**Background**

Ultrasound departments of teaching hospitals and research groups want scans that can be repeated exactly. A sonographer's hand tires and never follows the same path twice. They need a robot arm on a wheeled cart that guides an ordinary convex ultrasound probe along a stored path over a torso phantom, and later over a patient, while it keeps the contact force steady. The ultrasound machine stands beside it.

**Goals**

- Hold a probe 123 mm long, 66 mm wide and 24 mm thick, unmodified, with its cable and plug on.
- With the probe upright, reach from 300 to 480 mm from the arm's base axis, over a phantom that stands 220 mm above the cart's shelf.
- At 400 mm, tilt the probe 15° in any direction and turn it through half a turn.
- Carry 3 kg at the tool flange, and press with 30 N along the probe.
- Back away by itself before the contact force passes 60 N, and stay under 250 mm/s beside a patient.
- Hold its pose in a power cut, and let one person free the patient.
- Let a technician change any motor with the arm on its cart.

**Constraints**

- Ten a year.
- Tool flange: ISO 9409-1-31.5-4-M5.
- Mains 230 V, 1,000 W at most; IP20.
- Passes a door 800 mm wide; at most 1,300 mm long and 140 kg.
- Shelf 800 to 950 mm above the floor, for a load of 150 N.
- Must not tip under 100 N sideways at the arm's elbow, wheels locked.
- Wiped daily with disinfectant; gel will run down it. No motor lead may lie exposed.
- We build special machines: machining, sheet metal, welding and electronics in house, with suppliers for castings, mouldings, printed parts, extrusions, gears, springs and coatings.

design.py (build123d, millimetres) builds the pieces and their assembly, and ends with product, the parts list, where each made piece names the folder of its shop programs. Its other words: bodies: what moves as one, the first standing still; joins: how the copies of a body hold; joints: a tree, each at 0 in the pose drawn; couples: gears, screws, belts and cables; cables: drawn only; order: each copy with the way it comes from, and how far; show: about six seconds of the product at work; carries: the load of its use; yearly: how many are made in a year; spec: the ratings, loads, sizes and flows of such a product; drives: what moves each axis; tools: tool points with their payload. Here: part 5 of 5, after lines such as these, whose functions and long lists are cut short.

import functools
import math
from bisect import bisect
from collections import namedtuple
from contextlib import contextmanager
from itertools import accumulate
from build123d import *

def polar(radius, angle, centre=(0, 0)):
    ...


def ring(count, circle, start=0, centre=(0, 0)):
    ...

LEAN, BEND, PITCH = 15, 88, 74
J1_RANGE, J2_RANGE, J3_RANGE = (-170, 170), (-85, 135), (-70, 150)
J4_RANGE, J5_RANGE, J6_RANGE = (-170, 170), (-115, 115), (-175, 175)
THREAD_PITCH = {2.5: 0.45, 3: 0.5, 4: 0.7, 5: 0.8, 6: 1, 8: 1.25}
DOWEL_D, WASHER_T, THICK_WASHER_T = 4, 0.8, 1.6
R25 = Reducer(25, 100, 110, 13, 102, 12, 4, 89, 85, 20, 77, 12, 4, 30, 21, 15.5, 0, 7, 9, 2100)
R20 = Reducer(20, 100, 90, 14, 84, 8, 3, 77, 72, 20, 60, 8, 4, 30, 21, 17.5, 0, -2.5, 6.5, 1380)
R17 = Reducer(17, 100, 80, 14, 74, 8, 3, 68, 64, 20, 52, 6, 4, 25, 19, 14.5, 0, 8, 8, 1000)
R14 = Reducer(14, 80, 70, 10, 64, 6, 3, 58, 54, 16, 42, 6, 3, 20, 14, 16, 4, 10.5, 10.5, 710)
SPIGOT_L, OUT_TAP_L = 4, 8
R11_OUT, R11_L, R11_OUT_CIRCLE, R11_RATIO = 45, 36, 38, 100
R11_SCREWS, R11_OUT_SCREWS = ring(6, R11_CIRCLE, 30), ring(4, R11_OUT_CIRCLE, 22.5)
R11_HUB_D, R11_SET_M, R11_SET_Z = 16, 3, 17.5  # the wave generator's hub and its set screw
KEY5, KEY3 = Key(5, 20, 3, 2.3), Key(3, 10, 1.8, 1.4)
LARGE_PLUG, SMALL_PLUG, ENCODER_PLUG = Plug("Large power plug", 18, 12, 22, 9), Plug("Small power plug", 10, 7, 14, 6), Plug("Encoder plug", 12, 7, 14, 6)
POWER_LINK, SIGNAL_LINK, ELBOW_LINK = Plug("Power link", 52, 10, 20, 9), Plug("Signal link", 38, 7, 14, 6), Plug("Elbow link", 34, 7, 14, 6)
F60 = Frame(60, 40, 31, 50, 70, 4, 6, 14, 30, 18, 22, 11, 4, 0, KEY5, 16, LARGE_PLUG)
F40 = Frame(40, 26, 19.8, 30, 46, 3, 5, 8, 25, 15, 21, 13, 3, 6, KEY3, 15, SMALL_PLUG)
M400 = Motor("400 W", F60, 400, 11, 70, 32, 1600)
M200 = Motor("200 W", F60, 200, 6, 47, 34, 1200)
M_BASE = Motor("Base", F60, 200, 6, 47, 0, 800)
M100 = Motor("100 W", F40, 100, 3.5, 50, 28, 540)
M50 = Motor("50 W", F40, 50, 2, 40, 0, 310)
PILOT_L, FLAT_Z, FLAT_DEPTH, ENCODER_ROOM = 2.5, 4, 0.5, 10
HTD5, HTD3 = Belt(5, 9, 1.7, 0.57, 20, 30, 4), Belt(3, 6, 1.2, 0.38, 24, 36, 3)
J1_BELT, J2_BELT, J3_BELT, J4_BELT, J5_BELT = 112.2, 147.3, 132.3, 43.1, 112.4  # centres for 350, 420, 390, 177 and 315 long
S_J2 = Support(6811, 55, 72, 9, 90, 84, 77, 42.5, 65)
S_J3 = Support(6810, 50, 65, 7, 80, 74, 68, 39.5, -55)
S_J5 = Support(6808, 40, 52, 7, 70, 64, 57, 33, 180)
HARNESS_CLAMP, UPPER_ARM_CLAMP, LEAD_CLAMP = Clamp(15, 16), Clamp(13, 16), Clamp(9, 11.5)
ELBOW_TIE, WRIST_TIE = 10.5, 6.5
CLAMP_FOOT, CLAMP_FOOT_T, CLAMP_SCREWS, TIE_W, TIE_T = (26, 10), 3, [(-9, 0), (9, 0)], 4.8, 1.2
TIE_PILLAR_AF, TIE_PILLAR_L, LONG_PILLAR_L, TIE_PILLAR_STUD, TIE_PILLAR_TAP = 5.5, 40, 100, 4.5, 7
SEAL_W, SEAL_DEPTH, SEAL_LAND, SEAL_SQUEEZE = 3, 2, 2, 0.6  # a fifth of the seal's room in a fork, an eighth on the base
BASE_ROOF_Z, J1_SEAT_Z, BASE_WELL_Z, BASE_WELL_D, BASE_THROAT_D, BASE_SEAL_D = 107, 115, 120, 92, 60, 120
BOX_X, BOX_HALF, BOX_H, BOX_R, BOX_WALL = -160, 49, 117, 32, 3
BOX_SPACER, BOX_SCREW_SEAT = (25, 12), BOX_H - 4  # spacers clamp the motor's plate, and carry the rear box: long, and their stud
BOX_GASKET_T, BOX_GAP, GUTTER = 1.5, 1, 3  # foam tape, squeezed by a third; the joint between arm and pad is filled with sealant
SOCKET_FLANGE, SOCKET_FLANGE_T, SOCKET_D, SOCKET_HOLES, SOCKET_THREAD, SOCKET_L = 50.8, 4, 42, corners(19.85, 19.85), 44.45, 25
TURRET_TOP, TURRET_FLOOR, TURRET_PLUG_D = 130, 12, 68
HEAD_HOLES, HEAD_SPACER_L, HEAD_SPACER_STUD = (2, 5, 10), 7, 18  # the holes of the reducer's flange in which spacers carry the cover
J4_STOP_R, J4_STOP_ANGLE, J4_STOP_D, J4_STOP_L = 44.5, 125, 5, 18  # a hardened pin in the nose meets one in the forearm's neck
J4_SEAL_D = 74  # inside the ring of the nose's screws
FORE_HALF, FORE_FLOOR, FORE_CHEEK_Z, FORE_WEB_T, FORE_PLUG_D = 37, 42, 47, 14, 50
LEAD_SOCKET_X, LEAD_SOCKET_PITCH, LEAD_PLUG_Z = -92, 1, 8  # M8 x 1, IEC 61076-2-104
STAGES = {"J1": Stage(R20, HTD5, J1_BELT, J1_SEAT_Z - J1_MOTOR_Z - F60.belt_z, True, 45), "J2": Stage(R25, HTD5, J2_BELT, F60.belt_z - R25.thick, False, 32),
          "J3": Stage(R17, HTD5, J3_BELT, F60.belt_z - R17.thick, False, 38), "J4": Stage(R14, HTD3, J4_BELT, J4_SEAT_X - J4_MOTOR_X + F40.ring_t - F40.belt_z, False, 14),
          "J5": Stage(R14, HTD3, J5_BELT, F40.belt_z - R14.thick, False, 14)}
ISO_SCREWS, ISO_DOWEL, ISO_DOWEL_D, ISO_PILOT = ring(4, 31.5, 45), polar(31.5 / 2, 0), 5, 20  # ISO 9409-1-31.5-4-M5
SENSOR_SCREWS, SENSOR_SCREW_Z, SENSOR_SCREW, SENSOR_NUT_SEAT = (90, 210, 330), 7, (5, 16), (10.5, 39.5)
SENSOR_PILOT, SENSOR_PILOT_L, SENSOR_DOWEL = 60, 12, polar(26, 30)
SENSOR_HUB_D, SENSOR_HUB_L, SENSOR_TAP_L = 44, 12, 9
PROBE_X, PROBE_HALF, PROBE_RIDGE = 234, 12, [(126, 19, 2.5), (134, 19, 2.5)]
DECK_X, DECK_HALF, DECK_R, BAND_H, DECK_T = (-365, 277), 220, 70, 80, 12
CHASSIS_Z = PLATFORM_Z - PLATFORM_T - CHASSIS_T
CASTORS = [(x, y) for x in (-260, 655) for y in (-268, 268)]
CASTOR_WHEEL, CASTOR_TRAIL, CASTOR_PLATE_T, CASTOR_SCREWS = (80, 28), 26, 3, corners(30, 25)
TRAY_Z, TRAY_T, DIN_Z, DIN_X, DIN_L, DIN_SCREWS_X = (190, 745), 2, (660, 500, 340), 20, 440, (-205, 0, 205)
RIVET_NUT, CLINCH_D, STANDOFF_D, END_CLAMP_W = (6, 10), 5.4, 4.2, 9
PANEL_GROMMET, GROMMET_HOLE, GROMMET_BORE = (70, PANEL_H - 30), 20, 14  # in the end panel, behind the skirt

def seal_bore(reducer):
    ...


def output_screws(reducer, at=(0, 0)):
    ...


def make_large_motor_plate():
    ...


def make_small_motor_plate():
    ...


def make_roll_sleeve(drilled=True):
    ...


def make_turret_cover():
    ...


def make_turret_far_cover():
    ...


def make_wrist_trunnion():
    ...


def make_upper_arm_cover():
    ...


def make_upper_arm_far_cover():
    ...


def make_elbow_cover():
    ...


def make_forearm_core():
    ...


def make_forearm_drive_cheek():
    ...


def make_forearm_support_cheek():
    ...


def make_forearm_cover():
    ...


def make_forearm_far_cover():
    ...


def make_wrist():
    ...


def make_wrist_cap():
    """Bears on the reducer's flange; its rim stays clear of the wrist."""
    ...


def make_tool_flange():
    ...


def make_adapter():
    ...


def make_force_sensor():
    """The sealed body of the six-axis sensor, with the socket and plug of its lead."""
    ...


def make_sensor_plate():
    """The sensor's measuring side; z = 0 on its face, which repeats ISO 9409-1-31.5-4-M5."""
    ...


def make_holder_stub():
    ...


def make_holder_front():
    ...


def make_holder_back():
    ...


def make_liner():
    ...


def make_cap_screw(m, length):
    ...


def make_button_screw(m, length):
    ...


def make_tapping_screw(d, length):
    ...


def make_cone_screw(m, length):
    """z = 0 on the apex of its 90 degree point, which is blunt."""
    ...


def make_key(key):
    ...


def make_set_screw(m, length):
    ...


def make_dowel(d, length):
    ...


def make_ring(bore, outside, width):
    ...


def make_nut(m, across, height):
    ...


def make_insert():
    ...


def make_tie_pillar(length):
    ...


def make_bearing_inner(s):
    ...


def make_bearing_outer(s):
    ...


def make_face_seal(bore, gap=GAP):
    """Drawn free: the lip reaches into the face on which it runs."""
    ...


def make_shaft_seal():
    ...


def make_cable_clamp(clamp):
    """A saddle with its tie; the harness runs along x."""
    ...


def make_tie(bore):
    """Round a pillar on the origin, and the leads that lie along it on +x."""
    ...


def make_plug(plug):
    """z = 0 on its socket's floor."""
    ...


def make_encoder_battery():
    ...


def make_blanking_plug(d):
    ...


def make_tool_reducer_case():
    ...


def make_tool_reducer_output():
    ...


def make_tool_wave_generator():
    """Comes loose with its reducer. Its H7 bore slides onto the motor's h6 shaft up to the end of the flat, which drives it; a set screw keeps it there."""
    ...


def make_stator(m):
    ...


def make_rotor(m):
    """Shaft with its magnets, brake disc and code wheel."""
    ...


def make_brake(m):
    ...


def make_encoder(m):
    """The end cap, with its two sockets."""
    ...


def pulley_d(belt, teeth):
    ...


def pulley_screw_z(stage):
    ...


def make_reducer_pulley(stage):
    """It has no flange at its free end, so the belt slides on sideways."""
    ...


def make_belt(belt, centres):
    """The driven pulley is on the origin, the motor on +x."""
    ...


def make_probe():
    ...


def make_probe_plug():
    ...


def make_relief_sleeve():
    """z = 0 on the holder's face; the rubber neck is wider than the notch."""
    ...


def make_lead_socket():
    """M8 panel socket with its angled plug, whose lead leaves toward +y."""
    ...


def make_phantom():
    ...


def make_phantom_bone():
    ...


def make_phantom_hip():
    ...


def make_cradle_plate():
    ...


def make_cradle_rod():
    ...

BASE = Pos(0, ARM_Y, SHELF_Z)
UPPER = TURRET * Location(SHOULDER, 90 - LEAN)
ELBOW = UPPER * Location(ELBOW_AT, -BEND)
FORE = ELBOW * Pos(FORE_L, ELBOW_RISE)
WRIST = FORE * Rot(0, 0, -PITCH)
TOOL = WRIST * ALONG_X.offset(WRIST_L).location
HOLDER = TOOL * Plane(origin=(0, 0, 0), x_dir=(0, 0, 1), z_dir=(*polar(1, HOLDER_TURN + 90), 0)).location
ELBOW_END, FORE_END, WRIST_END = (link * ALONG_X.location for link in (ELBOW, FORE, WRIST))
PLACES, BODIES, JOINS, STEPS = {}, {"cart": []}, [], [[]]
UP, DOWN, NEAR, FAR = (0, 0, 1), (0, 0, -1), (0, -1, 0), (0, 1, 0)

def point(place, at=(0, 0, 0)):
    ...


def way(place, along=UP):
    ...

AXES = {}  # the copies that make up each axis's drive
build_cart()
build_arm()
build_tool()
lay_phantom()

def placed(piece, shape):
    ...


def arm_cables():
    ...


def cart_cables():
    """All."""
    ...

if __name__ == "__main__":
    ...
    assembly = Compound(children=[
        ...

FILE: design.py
        *placed("Elbow link plug", make_plug(ELBOW_LINK)),  # Elbow link plug
        *placed("Forearm core", make_forearm_core()),  # Forearm core
        *placed("Roll sleeve", make_roll_sleeve()),  # Roll sleeve
        *placed("Lead socket", make_lead_socket()),  # Lead socket
        *placed("Forearm plug", make_blanking_plug(FORE_PLUG_D)),  # Forearm plug
        *placed("Forearm drive cheek", make_forearm_drive_cheek()),  # Forearm drive cheek
        *placed("J5 pulley", make_reducer_pulley(STAGES["J5"])),  # J5 pulley
        *placed("Wrist", make_wrist()),  # Wrist
        *placed("J5 seal", make_face_seal(seal_bore(R14))),  # J5 seal
        *placed("Bearing 6808 inner ring", make_bearing_inner(S_J5)),  # Bearing 6808 inner ring
        *placed("Bearing 6808 outer ring", make_bearing_outer(S_J5)),  # Bearing 6808 outer ring
        *placed("Forearm support cheek", make_forearm_support_cheek()),  # Forearm support cheek
        *placed("Wrist trunnion", make_wrist_trunnion()),  # Wrist trunnion
        *placed("Reducer 11 case", make_tool_reducer_case()),  # Reducer 11 case
        *placed("Reducer 11 output", make_tool_reducer_output()),  # Reducer 11 output
        *placed("Reducer 11 wave generator", make_tool_wave_generator()),  # Reducer 11 wave generator
        *placed("50 W motor stator", make_stator(M50)),  # 50 W motor stator
        *placed("50 W motor rotor", make_rotor(M50)),  # 50 W motor rotor
        *placed("50 W motor encoder", make_encoder(M50)),  # 50 W motor encoder
        *placed("Wrist cap", make_wrist_cap()),  # Wrist cap
        *placed("J6 seal", make_shaft_seal()),  # J6 seal
        *placed("Tool flange", make_tool_flange()),  # Tool flange
        *placed("Large motor plate", make_large_motor_plate()),  # Large motor plate
        *placed("400 W motor stator", make_stator(M400)),  # 400 W motor stator
        *placed("400 W motor rotor", make_rotor(M400)),  # 400 W motor rotor
        *placed("400 W motor encoder", make_encoder(M400)),  # 400 W motor encoder
        *placed("400 W motor brake", make_brake(M400)),  # 400 W motor brake
        *placed("J2 belt", make_belt(HTD5, J2_BELT)),  # J2 belt
        *placed("200 W motor stator", make_stator(M200)),  # 200 W motor stator
        *placed("200 W motor rotor", make_rotor(M200)),  # 200 W motor rotor
        *placed("200 W motor encoder", make_encoder(M200)),  # 200 W motor encoder
        *placed("200 W motor brake", make_brake(M200)),  # 200 W motor brake
        *placed("J3 belt", make_belt(HTD5, J3_BELT)),  # J3 belt
        *placed("Small motor plate", make_small_motor_plate()),  # Small motor plate
        *placed("J5 belt", make_belt(HTD3, J5_BELT)),  # J5 belt
        *placed("Harness clamp", make_cable_clamp(HARNESS_CLAMP)),  # Harness clamp
        *placed("Upper arm clamp", make_cable_clamp(UPPER_ARM_CLAMP)),  # Upper arm clamp
        *placed("Lead clamp", make_cable_clamp(LEAD_CLAMP)),  # Lead clamp
        *placed("Tie pillar", make_tie_pillar(TIE_PILLAR_L)),  # Tie pillar
        *placed("Long tie pillar", make_tie_pillar(LONG_PILLAR_L)),  # Long tie pillar
        *placed("Elbow tie", make_tie(ELBOW_TIE)),  # Elbow tie
        *placed("Roll tie", make_tie(LEAD_CLAMP.bore)),  # Roll tie
        *placed("Wrist tie", make_tie(WRIST_TIE)),  # Wrist tie
        *placed("Encoder battery", make_encoder_battery()),  # Encoder battery
        *placed("Elbow cover", make_elbow_cover()),  # Elbow cover
        *placed("Turret cover", make_turret_cover()),  # Turret cover
        *placed("Turret far cover", make_turret_far_cover()),  # Turret far cover
        *placed("Upper arm cover", make_upper_arm_cover()),  # Upper arm cover
        *placed("Upper arm far cover", make_upper_arm_far_cover()),  # Upper arm far cover
        *placed("Forearm cover", make_forearm_cover()),  # Forearm cover
        *placed("Forearm far cover", make_forearm_far_cover()),  # Forearm far cover
        *placed("Adapter", make_adapter()),  # Adapter
        *placed("Force sensor", make_force_sensor()),  # Force sensor
        *placed("Sensor plate", make_sensor_plate()),  # Sensor plate
        *placed("Cone screw", make_cone_screw(*SENSOR_SCREW)),  # Cone screw
        *placed("Thin nut M5", make_nut(5, 8, 2.7)),  # Thin nut M5
        *placed("Holder stub", make_holder_stub()),  # Holder stub
        *placed("Holder back", make_holder_back()),  # Holder back
        *placed("Liner", make_liner()),  # Liner
        *placed("Insert M3", make_insert()),  # Insert M3
        *placed("Probe", make_probe()),  # Probe
        *placed("Holder front", make_holder_front()),  # Holder front
        *placed("Relief sleeve", make_relief_sleeve()),  # Relief sleeve
        *placed("Probe plug", make_probe_plug()),  # Probe plug
        *placed("Phantom", make_phantom()),  # Phantom
        *placed("Phantom hip", make_phantom_hip()),  # Phantom hip
        *placed("Phantom bone", make_phantom_bone()),  # Phantom bone
        *placed("Cradle plate", make_cradle_plate()),  # Cradle plate
        *placed("Cradle rod", make_cradle_rod()),  # Cradle rod
        *placed("Button screw M4x6", make_button_screw(4, 6)),  # Button screw M4x6
        *placed("Button screw M4x12", make_button_screw(4, 12)),  # Button screw M4x12
        *placed("Button screw M4x30", make_button_screw(4, 30)),  # Button screw M4x30
        *placed("Button screw M6x10", make_button_screw(6, 10)),  # Button screw M6x10
        *placed("Dowel 4x10", make_dowel(4, 10)),  # Dowel 4x10
        *placed("Dowel 5x12", make_dowel(5, 12)),  # Dowel 5x12
        *placed("Dowel 5x18", make_dowel(J4_STOP_D, J4_STOP_L)),  # Dowel 5x18
        *placed("Dowel 6x20", make_dowel(6, 20)),  # Dowel 6x20
        *placed("Key 3x10", make_key(KEY3)),  # Key 3x10
        *placed("Key 5x20", make_key(KEY5)),  # Key 5x20
        *placed("Nut M3", make_nut(3, 5.5, 2.4)),  # Nut M3
        *placed("Nut M4", make_nut(4, 7, 3.2)),  # Nut M4
        *placed("Screw M3x6", make_cap_screw(3, 6)),  # Screw M3x6
        *placed("Screw M3x8", make_cap_screw(3, 8)),  # Screw M3x8
        *placed("Screw M3x10", make_cap_screw(3, 10)),  # Screw M3x10
        *placed("Screw M3x12", make_cap_screw(3, 12)),  # Screw M3x12
        *placed("Screw M3x14", make_cap_screw(3, 14)),  # Screw M3x14
        *placed("Screw M3x16", make_cap_screw(3, 16)),  # Screw M3x16
        *placed("Screw M3x20", make_cap_screw(3, 20)),  # Screw M3x20
        *placed("Screw M4x8", make_cap_screw(4, 8)),  # Screw M4x8
        *placed("Screw M4x10", make_cap_screw(4, 10)),  # Screw M4x10
        *placed("Screw M4x12", make_cap_screw(4, 12)),  # Screw M4x12
        *placed("Screw M4x16", make_cap_screw(4, 16)),  # Screw M4x16
        *placed("Screw M4x18", make_cap_screw(4, 18)),  # Screw M4x18
        *placed("Screw M4x25", make_cap_screw(4, 25)),  # Screw M4x25
        *placed("Screw M4x40", make_cap_screw(4, 40)),  # Screw M4x40
        *placed("Screw M5x14", make_cap_screw(5, 14)),  # Screw M5x14
        *placed("Screw M5x16", make_cap_screw(5, 16)),  # Screw M5x16
        *placed("Screw M8x12", make_cap_screw(8, 12)),  # Screw M8x12
        *placed("Screw M8x25", make_cap_screw(8, 25)),  # Screw M8x25
        *placed("Screw M8x30", make_cap_screw(8, 30)),  # Screw M8x30
        *placed("Set screw M3", make_set_screw(3, 4)),  # Set screw M3
        *placed("Set screw M4", make_set_screw(4, 5)),  # Set screw M4
        *placed("Tapping screw 3.5x9.5", make_tapping_screw(3.5, 9.5)),  # Tapping screw 3.5x9.5
        *placed("Washer M4", make_ring(4.3, 9, WASHER_T)),  # Washer M4
        *placed("Washer M6", make_ring(6.4, 12, THICK_WASHER_T)),  # Washer M6
        *placed("Washer M8", make_ring(8.4, 16, THICK_WASHER_T)),  # Washer M8
    ])


# ---------------------------------------------------------------- the product

ALU, SHEET_ALU, STEEL, BLUE, WHITE = "aluminium 6061-T6", "aluminium 5052-H32", "mild steel S235", "#0a84c4 anodised aluminium", "white paint"


def made(material, finish, *names):
    return {name: {"folder": name.lower().replace(" ", "_"), "material": material, "finish": finish} for name in names}


def bought(name, finish, grams, material="steel", **more):
    return {"bought": name, "finish": finish, "material": material, "grams": grams, **more}


def threads(points, m, z0, z1, male=False, pitch=None):
    return [{"male": male, "d": m, "pitch": pitch or THREAD_PITCH[m], "from": [x, y, z0], "to": [x, y, z1]} for x, y in points]


def standard_parts():
    standards = {"Screw": "ISO4762", "Button screw": "ISO7380", "Tapping screw": "TAPPING", "Dowel": "ISO2338", "Nut": "ISO4032", "Lock nut": "ISO7040", "Thin nut": "ISO4035", "Washer": "ISO7089"}
    others = {"Earth screw": "ISO4762 M6x8", "Earth stud": "STUD M4x10", "Clinch nut": "CLINCH M4", "Standoff": "STANDOFF M3x8", "Set screw M4": "ISO4026 M4x5", "Set screw M3": "ISO4026 M3x4",
              "Insert M3": "INSERT M3x6"}
    pieces = {name: {"bought": f"{standards[kind]} {size}"} for name in PLACES for kind, _, size in [name.rpartition(" ")] if kind in standards}
    pieces["Thin nut M5"]["finish"] = "zinc steel"
    return pieces | {name: {"bought": size} for name, size in others.items()}


def pulley_piece(belt, teeth, bore, key, screw_z, outside, grams):
    ends = [([outside / 2, 0, screw_z], [bore / 2, 0, screw_z]), ([0, outside / 2, screw_z], [0, bore / 2 + key.way, screw_z])]
    return bought(f"timing pulley HTD {belt.pitch}M, {teeth} teeth, bore {bore} H7, with {key.width} mm keyway and two set screw holes", "aluminium", grams, "aluminium",
                  threads=[{"male": False, "d": belt.set_m, "pitch": THREAD_PITCH[belt.set_m], "from": start, "to": end} for start, end in ends])


def spacer_piece(length, stud, grams):
    return bought(f"hexagon spacer {length} long, M4 x {stud} male and M3 female", "zinc steel", grams, threads=threads([(0, 0)], 4, 0, -stud, True) + threads([(0, 0)], 3, length, length - 5.5))


def harness_parts():
    pieces = {plug.name: bought(f"keyed latching crimp plug, {poles}", "black plastic", grams, "PA6 V0")
              for plug, poles, grams in ((LARGE_PLUG, "6 poles of 23 A", 6), (SMALL_PLUG, "6 poles of 5 A", 1.5), (ENCODER_PLUG, "8 poles of 2 A, screened", 2))}
    for link, poles, grams in ((POWER_LINK, "24 poles, 6 of 23 A and 18 of 8 A", 16), (SIGNAL_LINK, "40 poles of 2 A", 6), (ELBOW_LINK, "30 poles of 5 A", 6)):
        pieces |= {f"{link.name} {half}": bought(f"keyed latching wire-to-wire {half}, {poles}", "black plastic", grams, "PA6 V0") for half in ("socket", "plug")}
    for name, clamp, grams in (("Harness clamp", HARNESS_CLAMP, 4), ("Upper arm clamp", UPPER_ARM_CLAMP, 4), ("Lead clamp", LEAD_CLAMP, 2.5)):
        pieces[name] = bought(f"screw-on saddle with {TIE_W} mm cable tie and silicone wrap, drawn tight on {clamp.bore}", "white plastic", grams, "PA6")
    pieces |= {name: bought(f"cable tie {TIE_W} mm with silicone wrap", "white plastic", 0.5, "PA6") for name in ("Elbow tie", "Roll tie", "Wrist tie")}
    for name, length in (("Tie pillar", TIE_PILLAR_L), ("Long tie pillar", LONG_PILLAR_L)):
        pieces[name] = bought(f"hexagon spacer {length} long, M3 male and female", "zinc steel", round(0.2 * length),
                              threads=threads([(0, 0)], 3, 0, -TIE_PILLAR_STUD, True) + threads([(0, 0)], 3, length, length - TIE_PILLAR_TAP))
    return pieces


def drive_parts():
    pieces = {}
    for r in (R25, R20, R17, R14):
        name, face = f"high-torque strain wave reducer size {r.size}, {r.ratio}:1, keyed hollow shaft, with crossed-roller output bearing", -r.thick - r.reach
        pieces[f"Reducer {r.size} case"] = bought(name, "blackened steel", round(0.35 * r.grams))
        pieces[f"Reducer {r.size} output"] = bought(name, "steel", round(0.385 * r.grams), threads=threads(output_screws(r), r.out_m, face, face + OUT_TAP_L))
        pieces[f"Reducer {r.size} wave generator"] = bought(name, "steel", round(0.265 * r.grams))
    name = f"strain wave reducer size 11, {R11_RATIO}:1, with crossed-roller output bearing"
    pieces["Reducer 11 case"] = bought(name, "blackened steel", 150, threads=threads(ring(4, F40.circle, 45), 3, 0, -7))
    pieces["Reducer 11 output"] = bought(name, "steel", 130, threads=threads(R11_OUT_SCREWS, 3, -R11_L, 7 - R11_L))
    set_screw = {"male": False, "d": R11_SET_M, "pitch": THREAD_PITCH[R11_SET_M], "from": [R11_HUB_D / 2, 0, -R11_SET_Z], "to": [F40.shaft / 2 - FLAT_DEPTH, 0, -R11_SET_Z]}
    pieces["Reducer 11 wave generator"] = bought(name, "steel", 20, threads=[set_screw])
    for m in (M400, M200, M_BASE, M100, M50):
        name = f"servo motor 48 V {m.watts} W {m.amps} A, 3000 rpm and 5000 at most, flange {m.frame.square}, shaft {m.frame.shaft} x {m.frame.shaft_l}, with power and encoder sockets, 17 bit multi-turn encoder" + " and 24 V spring brake" * bool(m.brake_l)
        shares = {"stator": 0.5, "rotor": 0.17, "encoder": 0.05, "brake": 0.28} if m.brake_l else {"stator": 0.7, "rotor": 0.22, "encoder": 0.08}
        looks = {"stator": "black paint", "rotor": "steel", "encoder": "#b02020 plastic", "brake": "dark grey paint"}
        pieces |= {f"{m.name} motor {part}": bought(name, looks[part], round(share * m.grams)) for part, share in shares.items()}
    for belt, frame, grams in ((HTD5, F60, 28), (HTD3, F40, 13)):
        pieces[f"Motor pulley {belt.pitch}M"] = pulley_piece(belt, belt.small, frame.shaft, frame.key, frame.screw_z, frame.shaft + 11, grams)
    for key, grams in ((KEY5, 3.7), (KEY3, 0.7)):
        pieces[f"Key {key.width}x{key.length}"] = bought(f"parallel key DIN 6885 A {key.width} x {key.width} x {key.length}", "steel", grams)
    for axis, stage in STAGES.items():
        belt, shaft = stage.belt, stage.reducer.shaft
        length = belt.pitch * round((2 * stage.centres + (belt.small + belt.large) * belt.pitch / 2) / belt.pitch)
        pieces[f"{axis} pulley"] = pulley_piece(belt, belt.large, shaft, KEY3, pulley_screw_z(stage), shaft + 12 if stage.hub else pulley_d(belt, belt.large), stage.grams)
        pieces[f"{axis} belt"] = bought(f"timing belt HTD {length}-{belt.pitch}M-{belt.width}", "black rubber", round(length * belt.width / 280), "rubber CR")
    for s, grams in ((S_J2, 83), (S_J3, 52), (S_J5, 33)):
        for part, share in (("inner", 0.4), ("outer", 0.6)):
            pieces[f"Bearing {s.bearing} {part} ring"] = bought(f"ball bearing {s.bearing}-2RS, {s.bore} x {s.outside} x {s.width}", "steel", round(share * grams))
    for axis, bore in (("J1", BASE_SEAL_D), ("J2", seal_bore(R25)), ("J3", seal_bore(R17)), ("J4", J4_SEAL_D), ("J5", seal_bore(R14))):
        pieces[f"{axis} seal"] = bought(f"axial lip seal {bore} x {bore + 2 * SEAL_W}", "black rubber", round(bore / 35), "rubber NBR")
    pieces["J6 seal"] = bought("shaft seal 45 x 52 x 4", "black rubber", 3, "rubber NBR")
    return pieces


PANEL_THREAD = threads([(0, 0)], 22, 0, -14, True, 1.5)
SOCKET_COUPLING, PLUG_COUPLING = (threads([(0, 0)], SOCKET_THREAD, -DECK_T - 2, -SOCKET_L, male, 1.41) for male in (True, False))  # 1 3/4-18 UNS
POWER_INSERT, SIGNAL_INSERT = "MIL-DTL-5015 28-11, keyed, 4 poles of 23 A and 18 of 13 A", "MIL-DTL-5015 28-21, keyed, 37 poles of 13 A"
SENSOR_NAME = "six-axis force and torque sensor 200 N 10 N m, 24 V 4 W, calibrated, sealed IP67, with overload stops, RS-485 and two independent channels, each with gauges, electronics and a limit output of its own"
SENSOR_THREADS = [{"male": False, "d": 5, "pitch": THREAD_PITCH[5], "from": [*polar(SENSOR_NUT_SEAT[1], a), SENSOR_SCREW_Z], "to": [*polar(SENSOR_PILOT / 2, a), SENSOR_SCREW_Z]} for a in SENSOR_SCREWS]
CASTOR_NAME = "swivel castor 80 mm with rubber tread and a lock for wheel and swivel, 80 kg"
PHANTOM_NAME = "pelvic ultrasound phantom on its cradle"
PIECES = {
    **made(ALU, BLUE, "Foot plate", "Base", "Turret core", "Turret drive cheek", "Turret support cheek", "Upper arm", "Upper arm support", "Elbow housing", "Elbow nose",
           "Forearm core", "Forearm drive cheek", "Forearm support cheek", "Wrist", "Wrist cap", "Adapter"),
    **made(ALU, "aluminium", "Motor post", "Motor spacer", "Shoulder trunnion", "Elbow trunnion", "Wrist trunnion"),
    **made(ALU, "#45464a anodised aluminium", "Holder stub"),
    **made("stainless steel 303", "stainless steel", "Tool flange"),
    **made("PA12", WHITE, "Turret cover", "Turret far cover", "Upper arm cover", "Upper arm far cover", "Forearm cover", "Forearm far cover", "Elbow cover", "Holder front", "Holder back"),
    **made("PA12", "#0a78b0 paint", "Rear box"),
    **made("acetal (POM)", "white plastic", "Base sleeve", "Roll sleeve"),
    **made("foam", "grey rubber", "Liner"),  # closed-cell
    **made(STEEL, "zinc steel", "Base motor plate", "Large motor plate", "Small motor plate", "Roll motor plate", "Motor ring", "Index block", "Deck plate"),
    **made(STEEL, "#e4e5ea paint", "Chassis", "Spine", "Post", "Rail", "Cross tube", "Header", "Band stay", "Band backing"),
    **made("galvanised steel DX51D", "zinc steel", "Tray"),
    **made(SHEET_ALU, "#e4e5ea paint", "Pedestal skin", "Far skin", "Hatch cover", "End panel", "Service door", "Deck band", "Band floor", "Plinth band"),
    **made(SHEET_ALU, "#c9cad2 paint", "Skirt", "Skirt bracket"),
    **made("ABS", "#e4e5ea plastic", "Platform cover"),
    **made("ABS", "#2b2b2d plastic", "Deck pad", "Shelf board"),
    **made("FR4", "green plastic", "Brake board"),
    **standard_parts(),
    **drive_parts(),
    **harness_parts(),
    "Lock washer M6": bought("toothed lock washer DIN 6798 A M6", "zinc steel", 0.4),
    "Lock washer M4": bought("toothed lock washer DIN 6798 A M4", "zinc steel", 0.2),
    "Rivet nut": bought("knurled rivet nut M4, flush head", "zinc steel", 1.2, threads=threads([(0, 0)], 4, RIVET_NUT[1], 0)),
    "Turret stop pin": bought("hardened pin ISO 8734 8 x 26", "steel", 10.2, "bearing steel 100Cr6"),
    "Dowel 5x18": bought("hardened and ground dowel pin ISO 8734 5 m6 x 18", "steel", 2.7, "bearing steel 100Cr6"),
    "Stop buffer": bought("polyurethane buffer 8 x 3, 90 Shore A", "black rubber", 0.2, "TPU"),
    "Box gasket": bought(f"self-adhesive closed-cell EPDM tape {BOX_WALL} x {BOX_GASKET_T}", "black rubber", 1, "foam"),
    "Foot sealant": bought("polyurethane joint sealant, proof against disinfectant", "black rubber", 50, "urethane"),
    "Header grommet": bought(f"grommet {GROMMET_BORE} x {GROMMET_HOLE} for 2 mm sheet", "black rubber", 1, "rubber EPDM"),
    "Panel grommet": bought(f"grommet {GROMMET_BORE} x {GROMMET_HOLE} for 1.5 mm sheet", "black rubber", 1, "rubber EPDM"),
    "Encoder battery": bought("encoder backup battery ER14250, 3.6 V, fused, in a self-adhesive clip with lead and plug", "black plastic", 14, "PA6 V0"),
    "Turret plug": bought(f"ribbed blanking plug {TURRET_PLUG_D}", "black plastic", 6, "LDPE"),
    "Forearm plug": bought(f"ribbed blanking plug {FORE_PLUG_D}", "black plastic", 4, "LDPE"),
    "Cover spacer": spacer_piece(HEAD_SPACER_L, HEAD_SPACER_STUD, 4),
    "Box spacer": spacer_piece(*BOX_SPACER, 9),
    "Cone screw": bought("set screw with cone point ISO 4027 M5 x 16", "zinc steel", 1.8, threads=threads([(0, 0)], 5, SENSOR_SCREW[0] / 2, SENSOR_SCREW[1], True)),
    "Force sensor": bought(SENSOR_NAME, "#45464a anodised aluminium", 330, "aluminium", threads=SENSOR_THREADS),
    "Sensor plate": bought(SENSOR_NAME, "#45464a anodised aluminium", 80, "aluminium", threads=threads(ISO_SCREWS, 5, 0, -SENSOR_TAP_L)),
    "Lead socket": bought("M8 x 1 panel socket, 6 poles, keyed, with angled plug", "nickel", 9, "brass", threads=threads([(0, 0)], 8, 0, -7, True, LEAD_SOCKET_PITCH)),
    "Arm socket": bought(f"socket {POWER_INSERT}", "nickel", 120, "aluminium", threads=SOCKET_COUPLING),
    "Signal socket": bought(f"socket {SIGNAL_INSERT}", "nickel", 120, "aluminium", threads=SOCKET_COUPLING),
    "Arm plug": bought(f"plug {POWER_INSERT}, with cable clamp", "nickel", 190, "aluminium", threads=PLUG_COUPLING),
    "Signal plug": bought(f"plug {SIGNAL_INSERT}, with cable clamp", "nickel", 190, "aluminium", threads=PLUG_COUPLING),
    "Probe": bought("convex ultrasound probe 3.5 MHz", "#d5d8d2 plastic", 150, "ABS"),
    "Relief sleeve": bought("split clip-on relief sleeve for a 6 mm cable", "#d5d8d2 rubber", 2, "silicone"),
    "Probe plug": bought("keyed multi-pin plug of the probe's cable", "#d5d8d2 plastic", 180, "ABS"),
    "Phantom": bought(PHANTOM_NAME, "#ecebe4 plastic", 6500, "urethane", prop=True),
    "Phantom bone": bought(PHANTOM_NAME, "#d8382c plastic", 200, "urethane", prop=True),
    "Phantom hip": bought(PHANTOM_NAME, "#f04a1c plastic", 60, "urethane", prop=True),
    "Cradle plate": bought(PHANTOM_NAME, "white plastic", 90, "PVC", prop=True),
    "Cradle rod": bought(PHANTOM_NAME, "black plastic", 30, "PVC", prop=True),
    "Castor plate": bought(CASTOR_NAME, "zinc steel", 170),
    "Castor fork": bought(CASTOR_NAME, "zinc steel", 220),
    "Castor wheel": bought(CASTOR_NAME, "grey rubber", 130, "rubber NR"),
    "Mounting rail": bought(f"top-hat rail 35 x 7.5 x {DIN_L}", "zinc steel", 150),
    "Servo drive": bought("servo drive 48 V 12 A, 36 A peak, EtherCAT, with brake output, dynamic braking, safe torque off and safely limited speed", "dark grey plastic", 320, "PC V0"),
    "End clamp": bought("screw-on end clamp for top-hat rail", "grey plastic", 12, "PA6 V0"),
    "Shunt regulator": bought("shunt regulator 54 V, 100 W and 1000 W peak, with its resistor and thermal switch", "aluminium", 350, "aluminium"),
    "Backup module": bought("DC backup module 24 V 5 A, with fused 1.3 Ah lead battery, charger, deep-discharge cut-off and battery-good contact", "grey plastic", 1700, "PC V0"),
    "Fuse block": bought("distribution block 58 V DC 40 A with six fused ways, 15 A for J2 and 10 A for the others", "grey plastic", 160, "PA6 V0"),
    "Logic fuse block": bought("fuse terminal block 24 V DC with three ways for 5 x 20 fuses, F 1.6 A for the brake rail and F 0.5 A each for force sensor and fan", "grey plastic", 50, "PA6 V0"),
    "Safety relay": bought("configurable safety relay 24 V, two channels, twelve inputs, with timers, muting and monitored reset", "#e8c020 plastic", 250, "PC V0"),
    "Contactor": bought("contactor 48 V DC 32 A, coil 24 V, with mirror contact and 6 A auxiliary make contact", "grey plastic", 380, "PC V0"),
    "Breaker": bought("circuit breaker 230 V 6 A, two poles", "white plastic", 230, "PC V0"),
    "Motor supply": bought("power supply 230 V to 48 V 12.5 A 600 W, enclosed", "aluminium", 2450, "aluminium"),
    "Logic supply": bought("power supply 230 V to 24 V 6.5 A 150 W, enclosed", "aluminium", 600, "aluminium"),
    "Terminal strip": bought("terminal blocks 6 mm2, with earth terminals", "grey plastic", 180, "PA6 V0"),
    "Control computer": bought("fanless control computer 24 V 35 W, with EtherCAT and RS-485", "black paint", 1200, "aluminium"),
    "Network switch": bought("network switch 24 V 3 W, five ports", "#30507a plastic", 280, "PC V0"),
    "Transformer": bought("medical isolation transformer 230 V 1000 VA, potted, with inrush limiter and thermal fuse", "black plastic", 7500),
    "Stop button": bought("emergency stop button 22 mm, two break contacts, 24 V", "#d01818 plastic", 70, "PC V0", threads=PANEL_THREAD),
    "Reset button": bought("push button 22 mm, blue, 24 V", "#2050c0 plastic", 35, "PC V0", threads=PANEL_THREAD),
    "Retract button": bought("push button 22 mm with guard collar, white, two make contacts, 24 V", "white plastic", 40, "PC V0", threads=PANEL_THREAD),
    "Brake release button": bought("push button 22 mm with guard collar, yellow, 24 V 3 A", "#e8c020 plastic", 35, "PC V0", threads=PANEL_THREAD),
    "Brake selector": bought("key switch 22 mm, off and four ways, 24 V 3 A, key free only at off", "black plastic", 70, "PC V0", threads=PANEL_THREAD),
    "Data socket": bought("RJ45 panel coupler 22 mm", "black plastic", 25, "PC V0", threads=PANEL_THREAD),
    "Panel nut": bought("panel nut M22 x 1.5", "black plastic", 2, "PA6", threads=threads([(0, 0)], 22, 0, 5, False, 1.5)),
    "Mains inlet": bought("IEC C14 inlet 230 V 10 A with fuses, switch and filter", "black plastic", 90, "PA6 V0"),
    "Fan": bought("fan 80 mm 24 V 2 W", "black plastic", 85, "PBT-GF30"),
}


def hinge(name, on, moves, at, axis, **more):
    return {"name": name, "type": "hinge", "on": on, "moves": moves, "at": at, "axis": list(axis), **more}


def from_pose(limits, pose):
    return [v - pose for v in limits]


# Each range is that of the axis alone; the controller keeps the arm clear of itself, the cart and the patient
JOINTS = [
    hinge("base", "cart", "turret", point(BASE), UP, range=list(J1_RANGE)),
    hinge("shoulder", "turret", "upper arm", point(UPPER), FAR, range=from_pose(J2_RANGE, LEAN)),
    hinge("elbow", "upper arm", "elbow", point(ELBOW), FAR, range=from_pose(J3_RANGE, BEND)),
    hinge("forearm roll", "elbow", "forearm", point(FORE), way(FORE_END), range=list(J4_RANGE)),
    hinge("wrist pitch", "forearm", "wrist", point(WRIST), FAR, range=from_pose(J5_RANGE, PITCH)),
    hinge("tool roll", "wrist", "flange", point(TOOL), way(TOOL), range=list(J6_RANGE)),
]
# Rated and repeated peak torque of each reducer, N m; the motors give more through their belts, so the drives limit their current
TORQUES = {"J1": (52, 107), "J2": (87, 204), "J3": (31, 70), "J4": (10, 30), "J5": (10, 30), "J6": (5, 11)}
DRIVES, COUPLES = [], []
for joint, (axis, a) in zip(JOINTS[:6], sorted(AXES.items())):
    rotor, inner = f"{axis} rotor", f"{axis} input"
    JOINTS.append(hinge(rotor, a["parent"], rotor, point(a["place"]), joint["axis"]))
    if "belt" in a:
        JOINTS.append(hinge(inner, a["parent"], inner, point(a["input"]), joint["axis"]))
        COUPLES.append({"follows": inner, "drive": joint["name"], "ratio": a["reducer"].ratio + 1, "between": [a["generator"], a["output"]], "unit": True})
        COUPLES.append({"follows": rotor, "drive": inner, "between": [a["pinion"], a["wheel"]], "belt": a["belt"]})
    else:
        COUPLES.append({"follows": rotor, "drive": joint["name"], "ratio": -R11_RATIO, "between": [a["generator"], a["output"]], "unit": True})
    DRIVES.append({"joint": joint["name"], "by": [a["stator"], a["rotor"]], "rated": TORQUES[axis][0], "peak": TORQUES[axis][1], "speed": 180, "brake": bool(a["motor"].brake_l)})
for k, at in enumerate(CASTORS, 1):
    JOINTS.append(hinge(f"castor {k}", "cart", f"castor {k}", [*at, CHASSIS_Z], UP))
    JOINTS.append(hinge(f"wheel {k}", f"castor {k}", f"wheel {k}", [at[0] + CASTOR_TRAIL, at[1], CASTOR_WHEEL[0] / 2], FAR))

SCAN = [(0.5, 2, -7, 2, 0, 3, -55), (0.6, 7, -20.5, 24, -2, -13, -55), (0.7, 5, 0.5, -1.5, 0, 2, -55), (0.7, 4, 27, -38, 1, 23, -55), (1.2, 0, 17, -30, 0, 21, 125),
        (0.5, 6, 9.5, -12, -12, 9, 125), (0.4, 0, 9, -13, 0, 9, 125), (0.4, -6, 9.5, -12, 12, 9, 125), (0.9, 1, 2, -9, 0, 9, 0), (0.4, 0, 0, 0, 0, 0, 0)]

product = {
    "name": "Robotic ultrasound scanner",
    "yearly": 10,
    "pieces": PIECES,
    "bodies": BODIES,
    "joins": JOINS,
    "joints": JOINTS,
    "couples": COUPLES,

    "drives": DRIVES,
    "tools": [{"on": "Tool flange-1", "at": point(TOOL), "payload_kg": 3}],
    # 230 V 6 A: inlet with fuses and switch, breaker, isolation transformer, terminal strip, both supplies.
    # Earth: the inlet's to a screw of its own on the chassis; chassis, deck plate with the arm, both skins, hatch cover, end panel and door each by a wire to the terminal strip.
    # 48 V 12.5 A: motor supply, two contactors in series and the fuse block in 4 mm2; from there a fused pair of 1.5 mm2, which can carry all 12.5 A, to each drive. The shunt regulator burns what the motors feed back.
    # 24 V 6.5 A: logic supply to the safety relay, the drives' logic, computer, network switch, the backup module's charger and the logic fuse block, in 0.75 mm2.
    # The thin leads each have a way of the logic fuse block: brake rail 1.6 A, force sensor 0.5 A, fan 0.5 A.
    # Motors of J1 to J6: drives 1 to 6, each by an orange lead. The phases pass the arm plug and the power link, J2's on their 23 A contacts with the earth.
    # The drives limit the current to the reducers' peak torques: 10, 17, 6, 4, 4 and 2 A.
    # Encoders: a grey lead each to its drive. The signal plug takes their 24 cores, 5 of the brakes and 6 of the force sensor.
    # The encoder battery rides in the turret and joins their leads behind the signal socket, so the turn counts outlast unplugging the arm.
    # A lost zero is found again by running J1 to J5 gently onto their metal stops, and J6 to its lugs.
    # Brake rail, 24 V 1.2 A: logic fuse block, the auxiliary contacts of both contactors in series, the brake board, the blue lead to the signal plug, and the power leads of J2 to J5.
    # The brake outputs of drives 2 to 5 only work the board's four relays, and reach no coil. The board clamps each coil at 34 V, which lets its brake close quickly.
    # Two more relays on the board short the motors of J2 and J3 while the brake rail is dead, so that a released arm sinks slowly. A capacitor keeps them open for 0.5 s, until the brakes have stopped the arm.
    # Both stop buttons: the safety relay, which drops the drives' safe-torque-off inputs and both contactors, so 48 V and brake rail, until reset. The brakes close whatever a drive does.
    # If only one of the force sensor's channels trips, or their forces differ by 5 N, the probe backs off along its axis and the arm stops.
    # Force limit, 50 N in any direction: an input for each channel on the safety relay, and either calls a protective stop. The drives stay live, and the computer at once backs the probe 30 mm away from the force.
    # Only if the limit still stands after 0.5 s does the relay cut off as for a stop button. While the retract button is held the limit is muted, reset is accepted, and the probe backs off at a safely limited 20 mm/s.
    # Beside a patient the controller keeps the probe under 250 mm/s, within 50 mm of the skin under 20 mm/s (1 mm of overrun), and the drives' torque to the arm's weight and 100 N at the probe.
    # Brake release in a power cut: 24 V from the backup module, through the guarded button and the key selector to one brake at a time; diodes and open relays keep it from the rail and the drives.
    # Both lie by the probe, so the other hand holds the wrist; J5 comes first, and swings the probe clear without dropping the arm.
    # The battery feeds nothing else, so it stays full when the cart is switched off; the computer starts no scan without its battery-good contact.
    # Force sensor: black lead round the wrist and through the harness, to its fuse, the computer and the safety relay.
    # Probe: its own cable and plug, for the ultrasound machine.
    "cables": arm_cables() + cart_cables(),
    "order": STEPS[0],  # the cables are drawn in before the covers, door and panels are closed
    "show": [{"move": {joint["name"]: angle for joint, angle in zip(JOINTS, angles)}, "seconds": seconds} for seconds, *angles in SCAN],
    "carries": [{"on": ["Shelf board-1"], "newtons": 150}],
    "spec": {"grams": 114000, "volts": 230, "watts": 1000, "ip": 20, "mates": [["Tool flange-1", "PCD 31.5"]],
             "loads": [{"on": "Probe-1", "newtons": 30, "way": way(TOOL, DOWN), "at": point(HOLDER, (PROBE_X, 0, 0))}]},
}
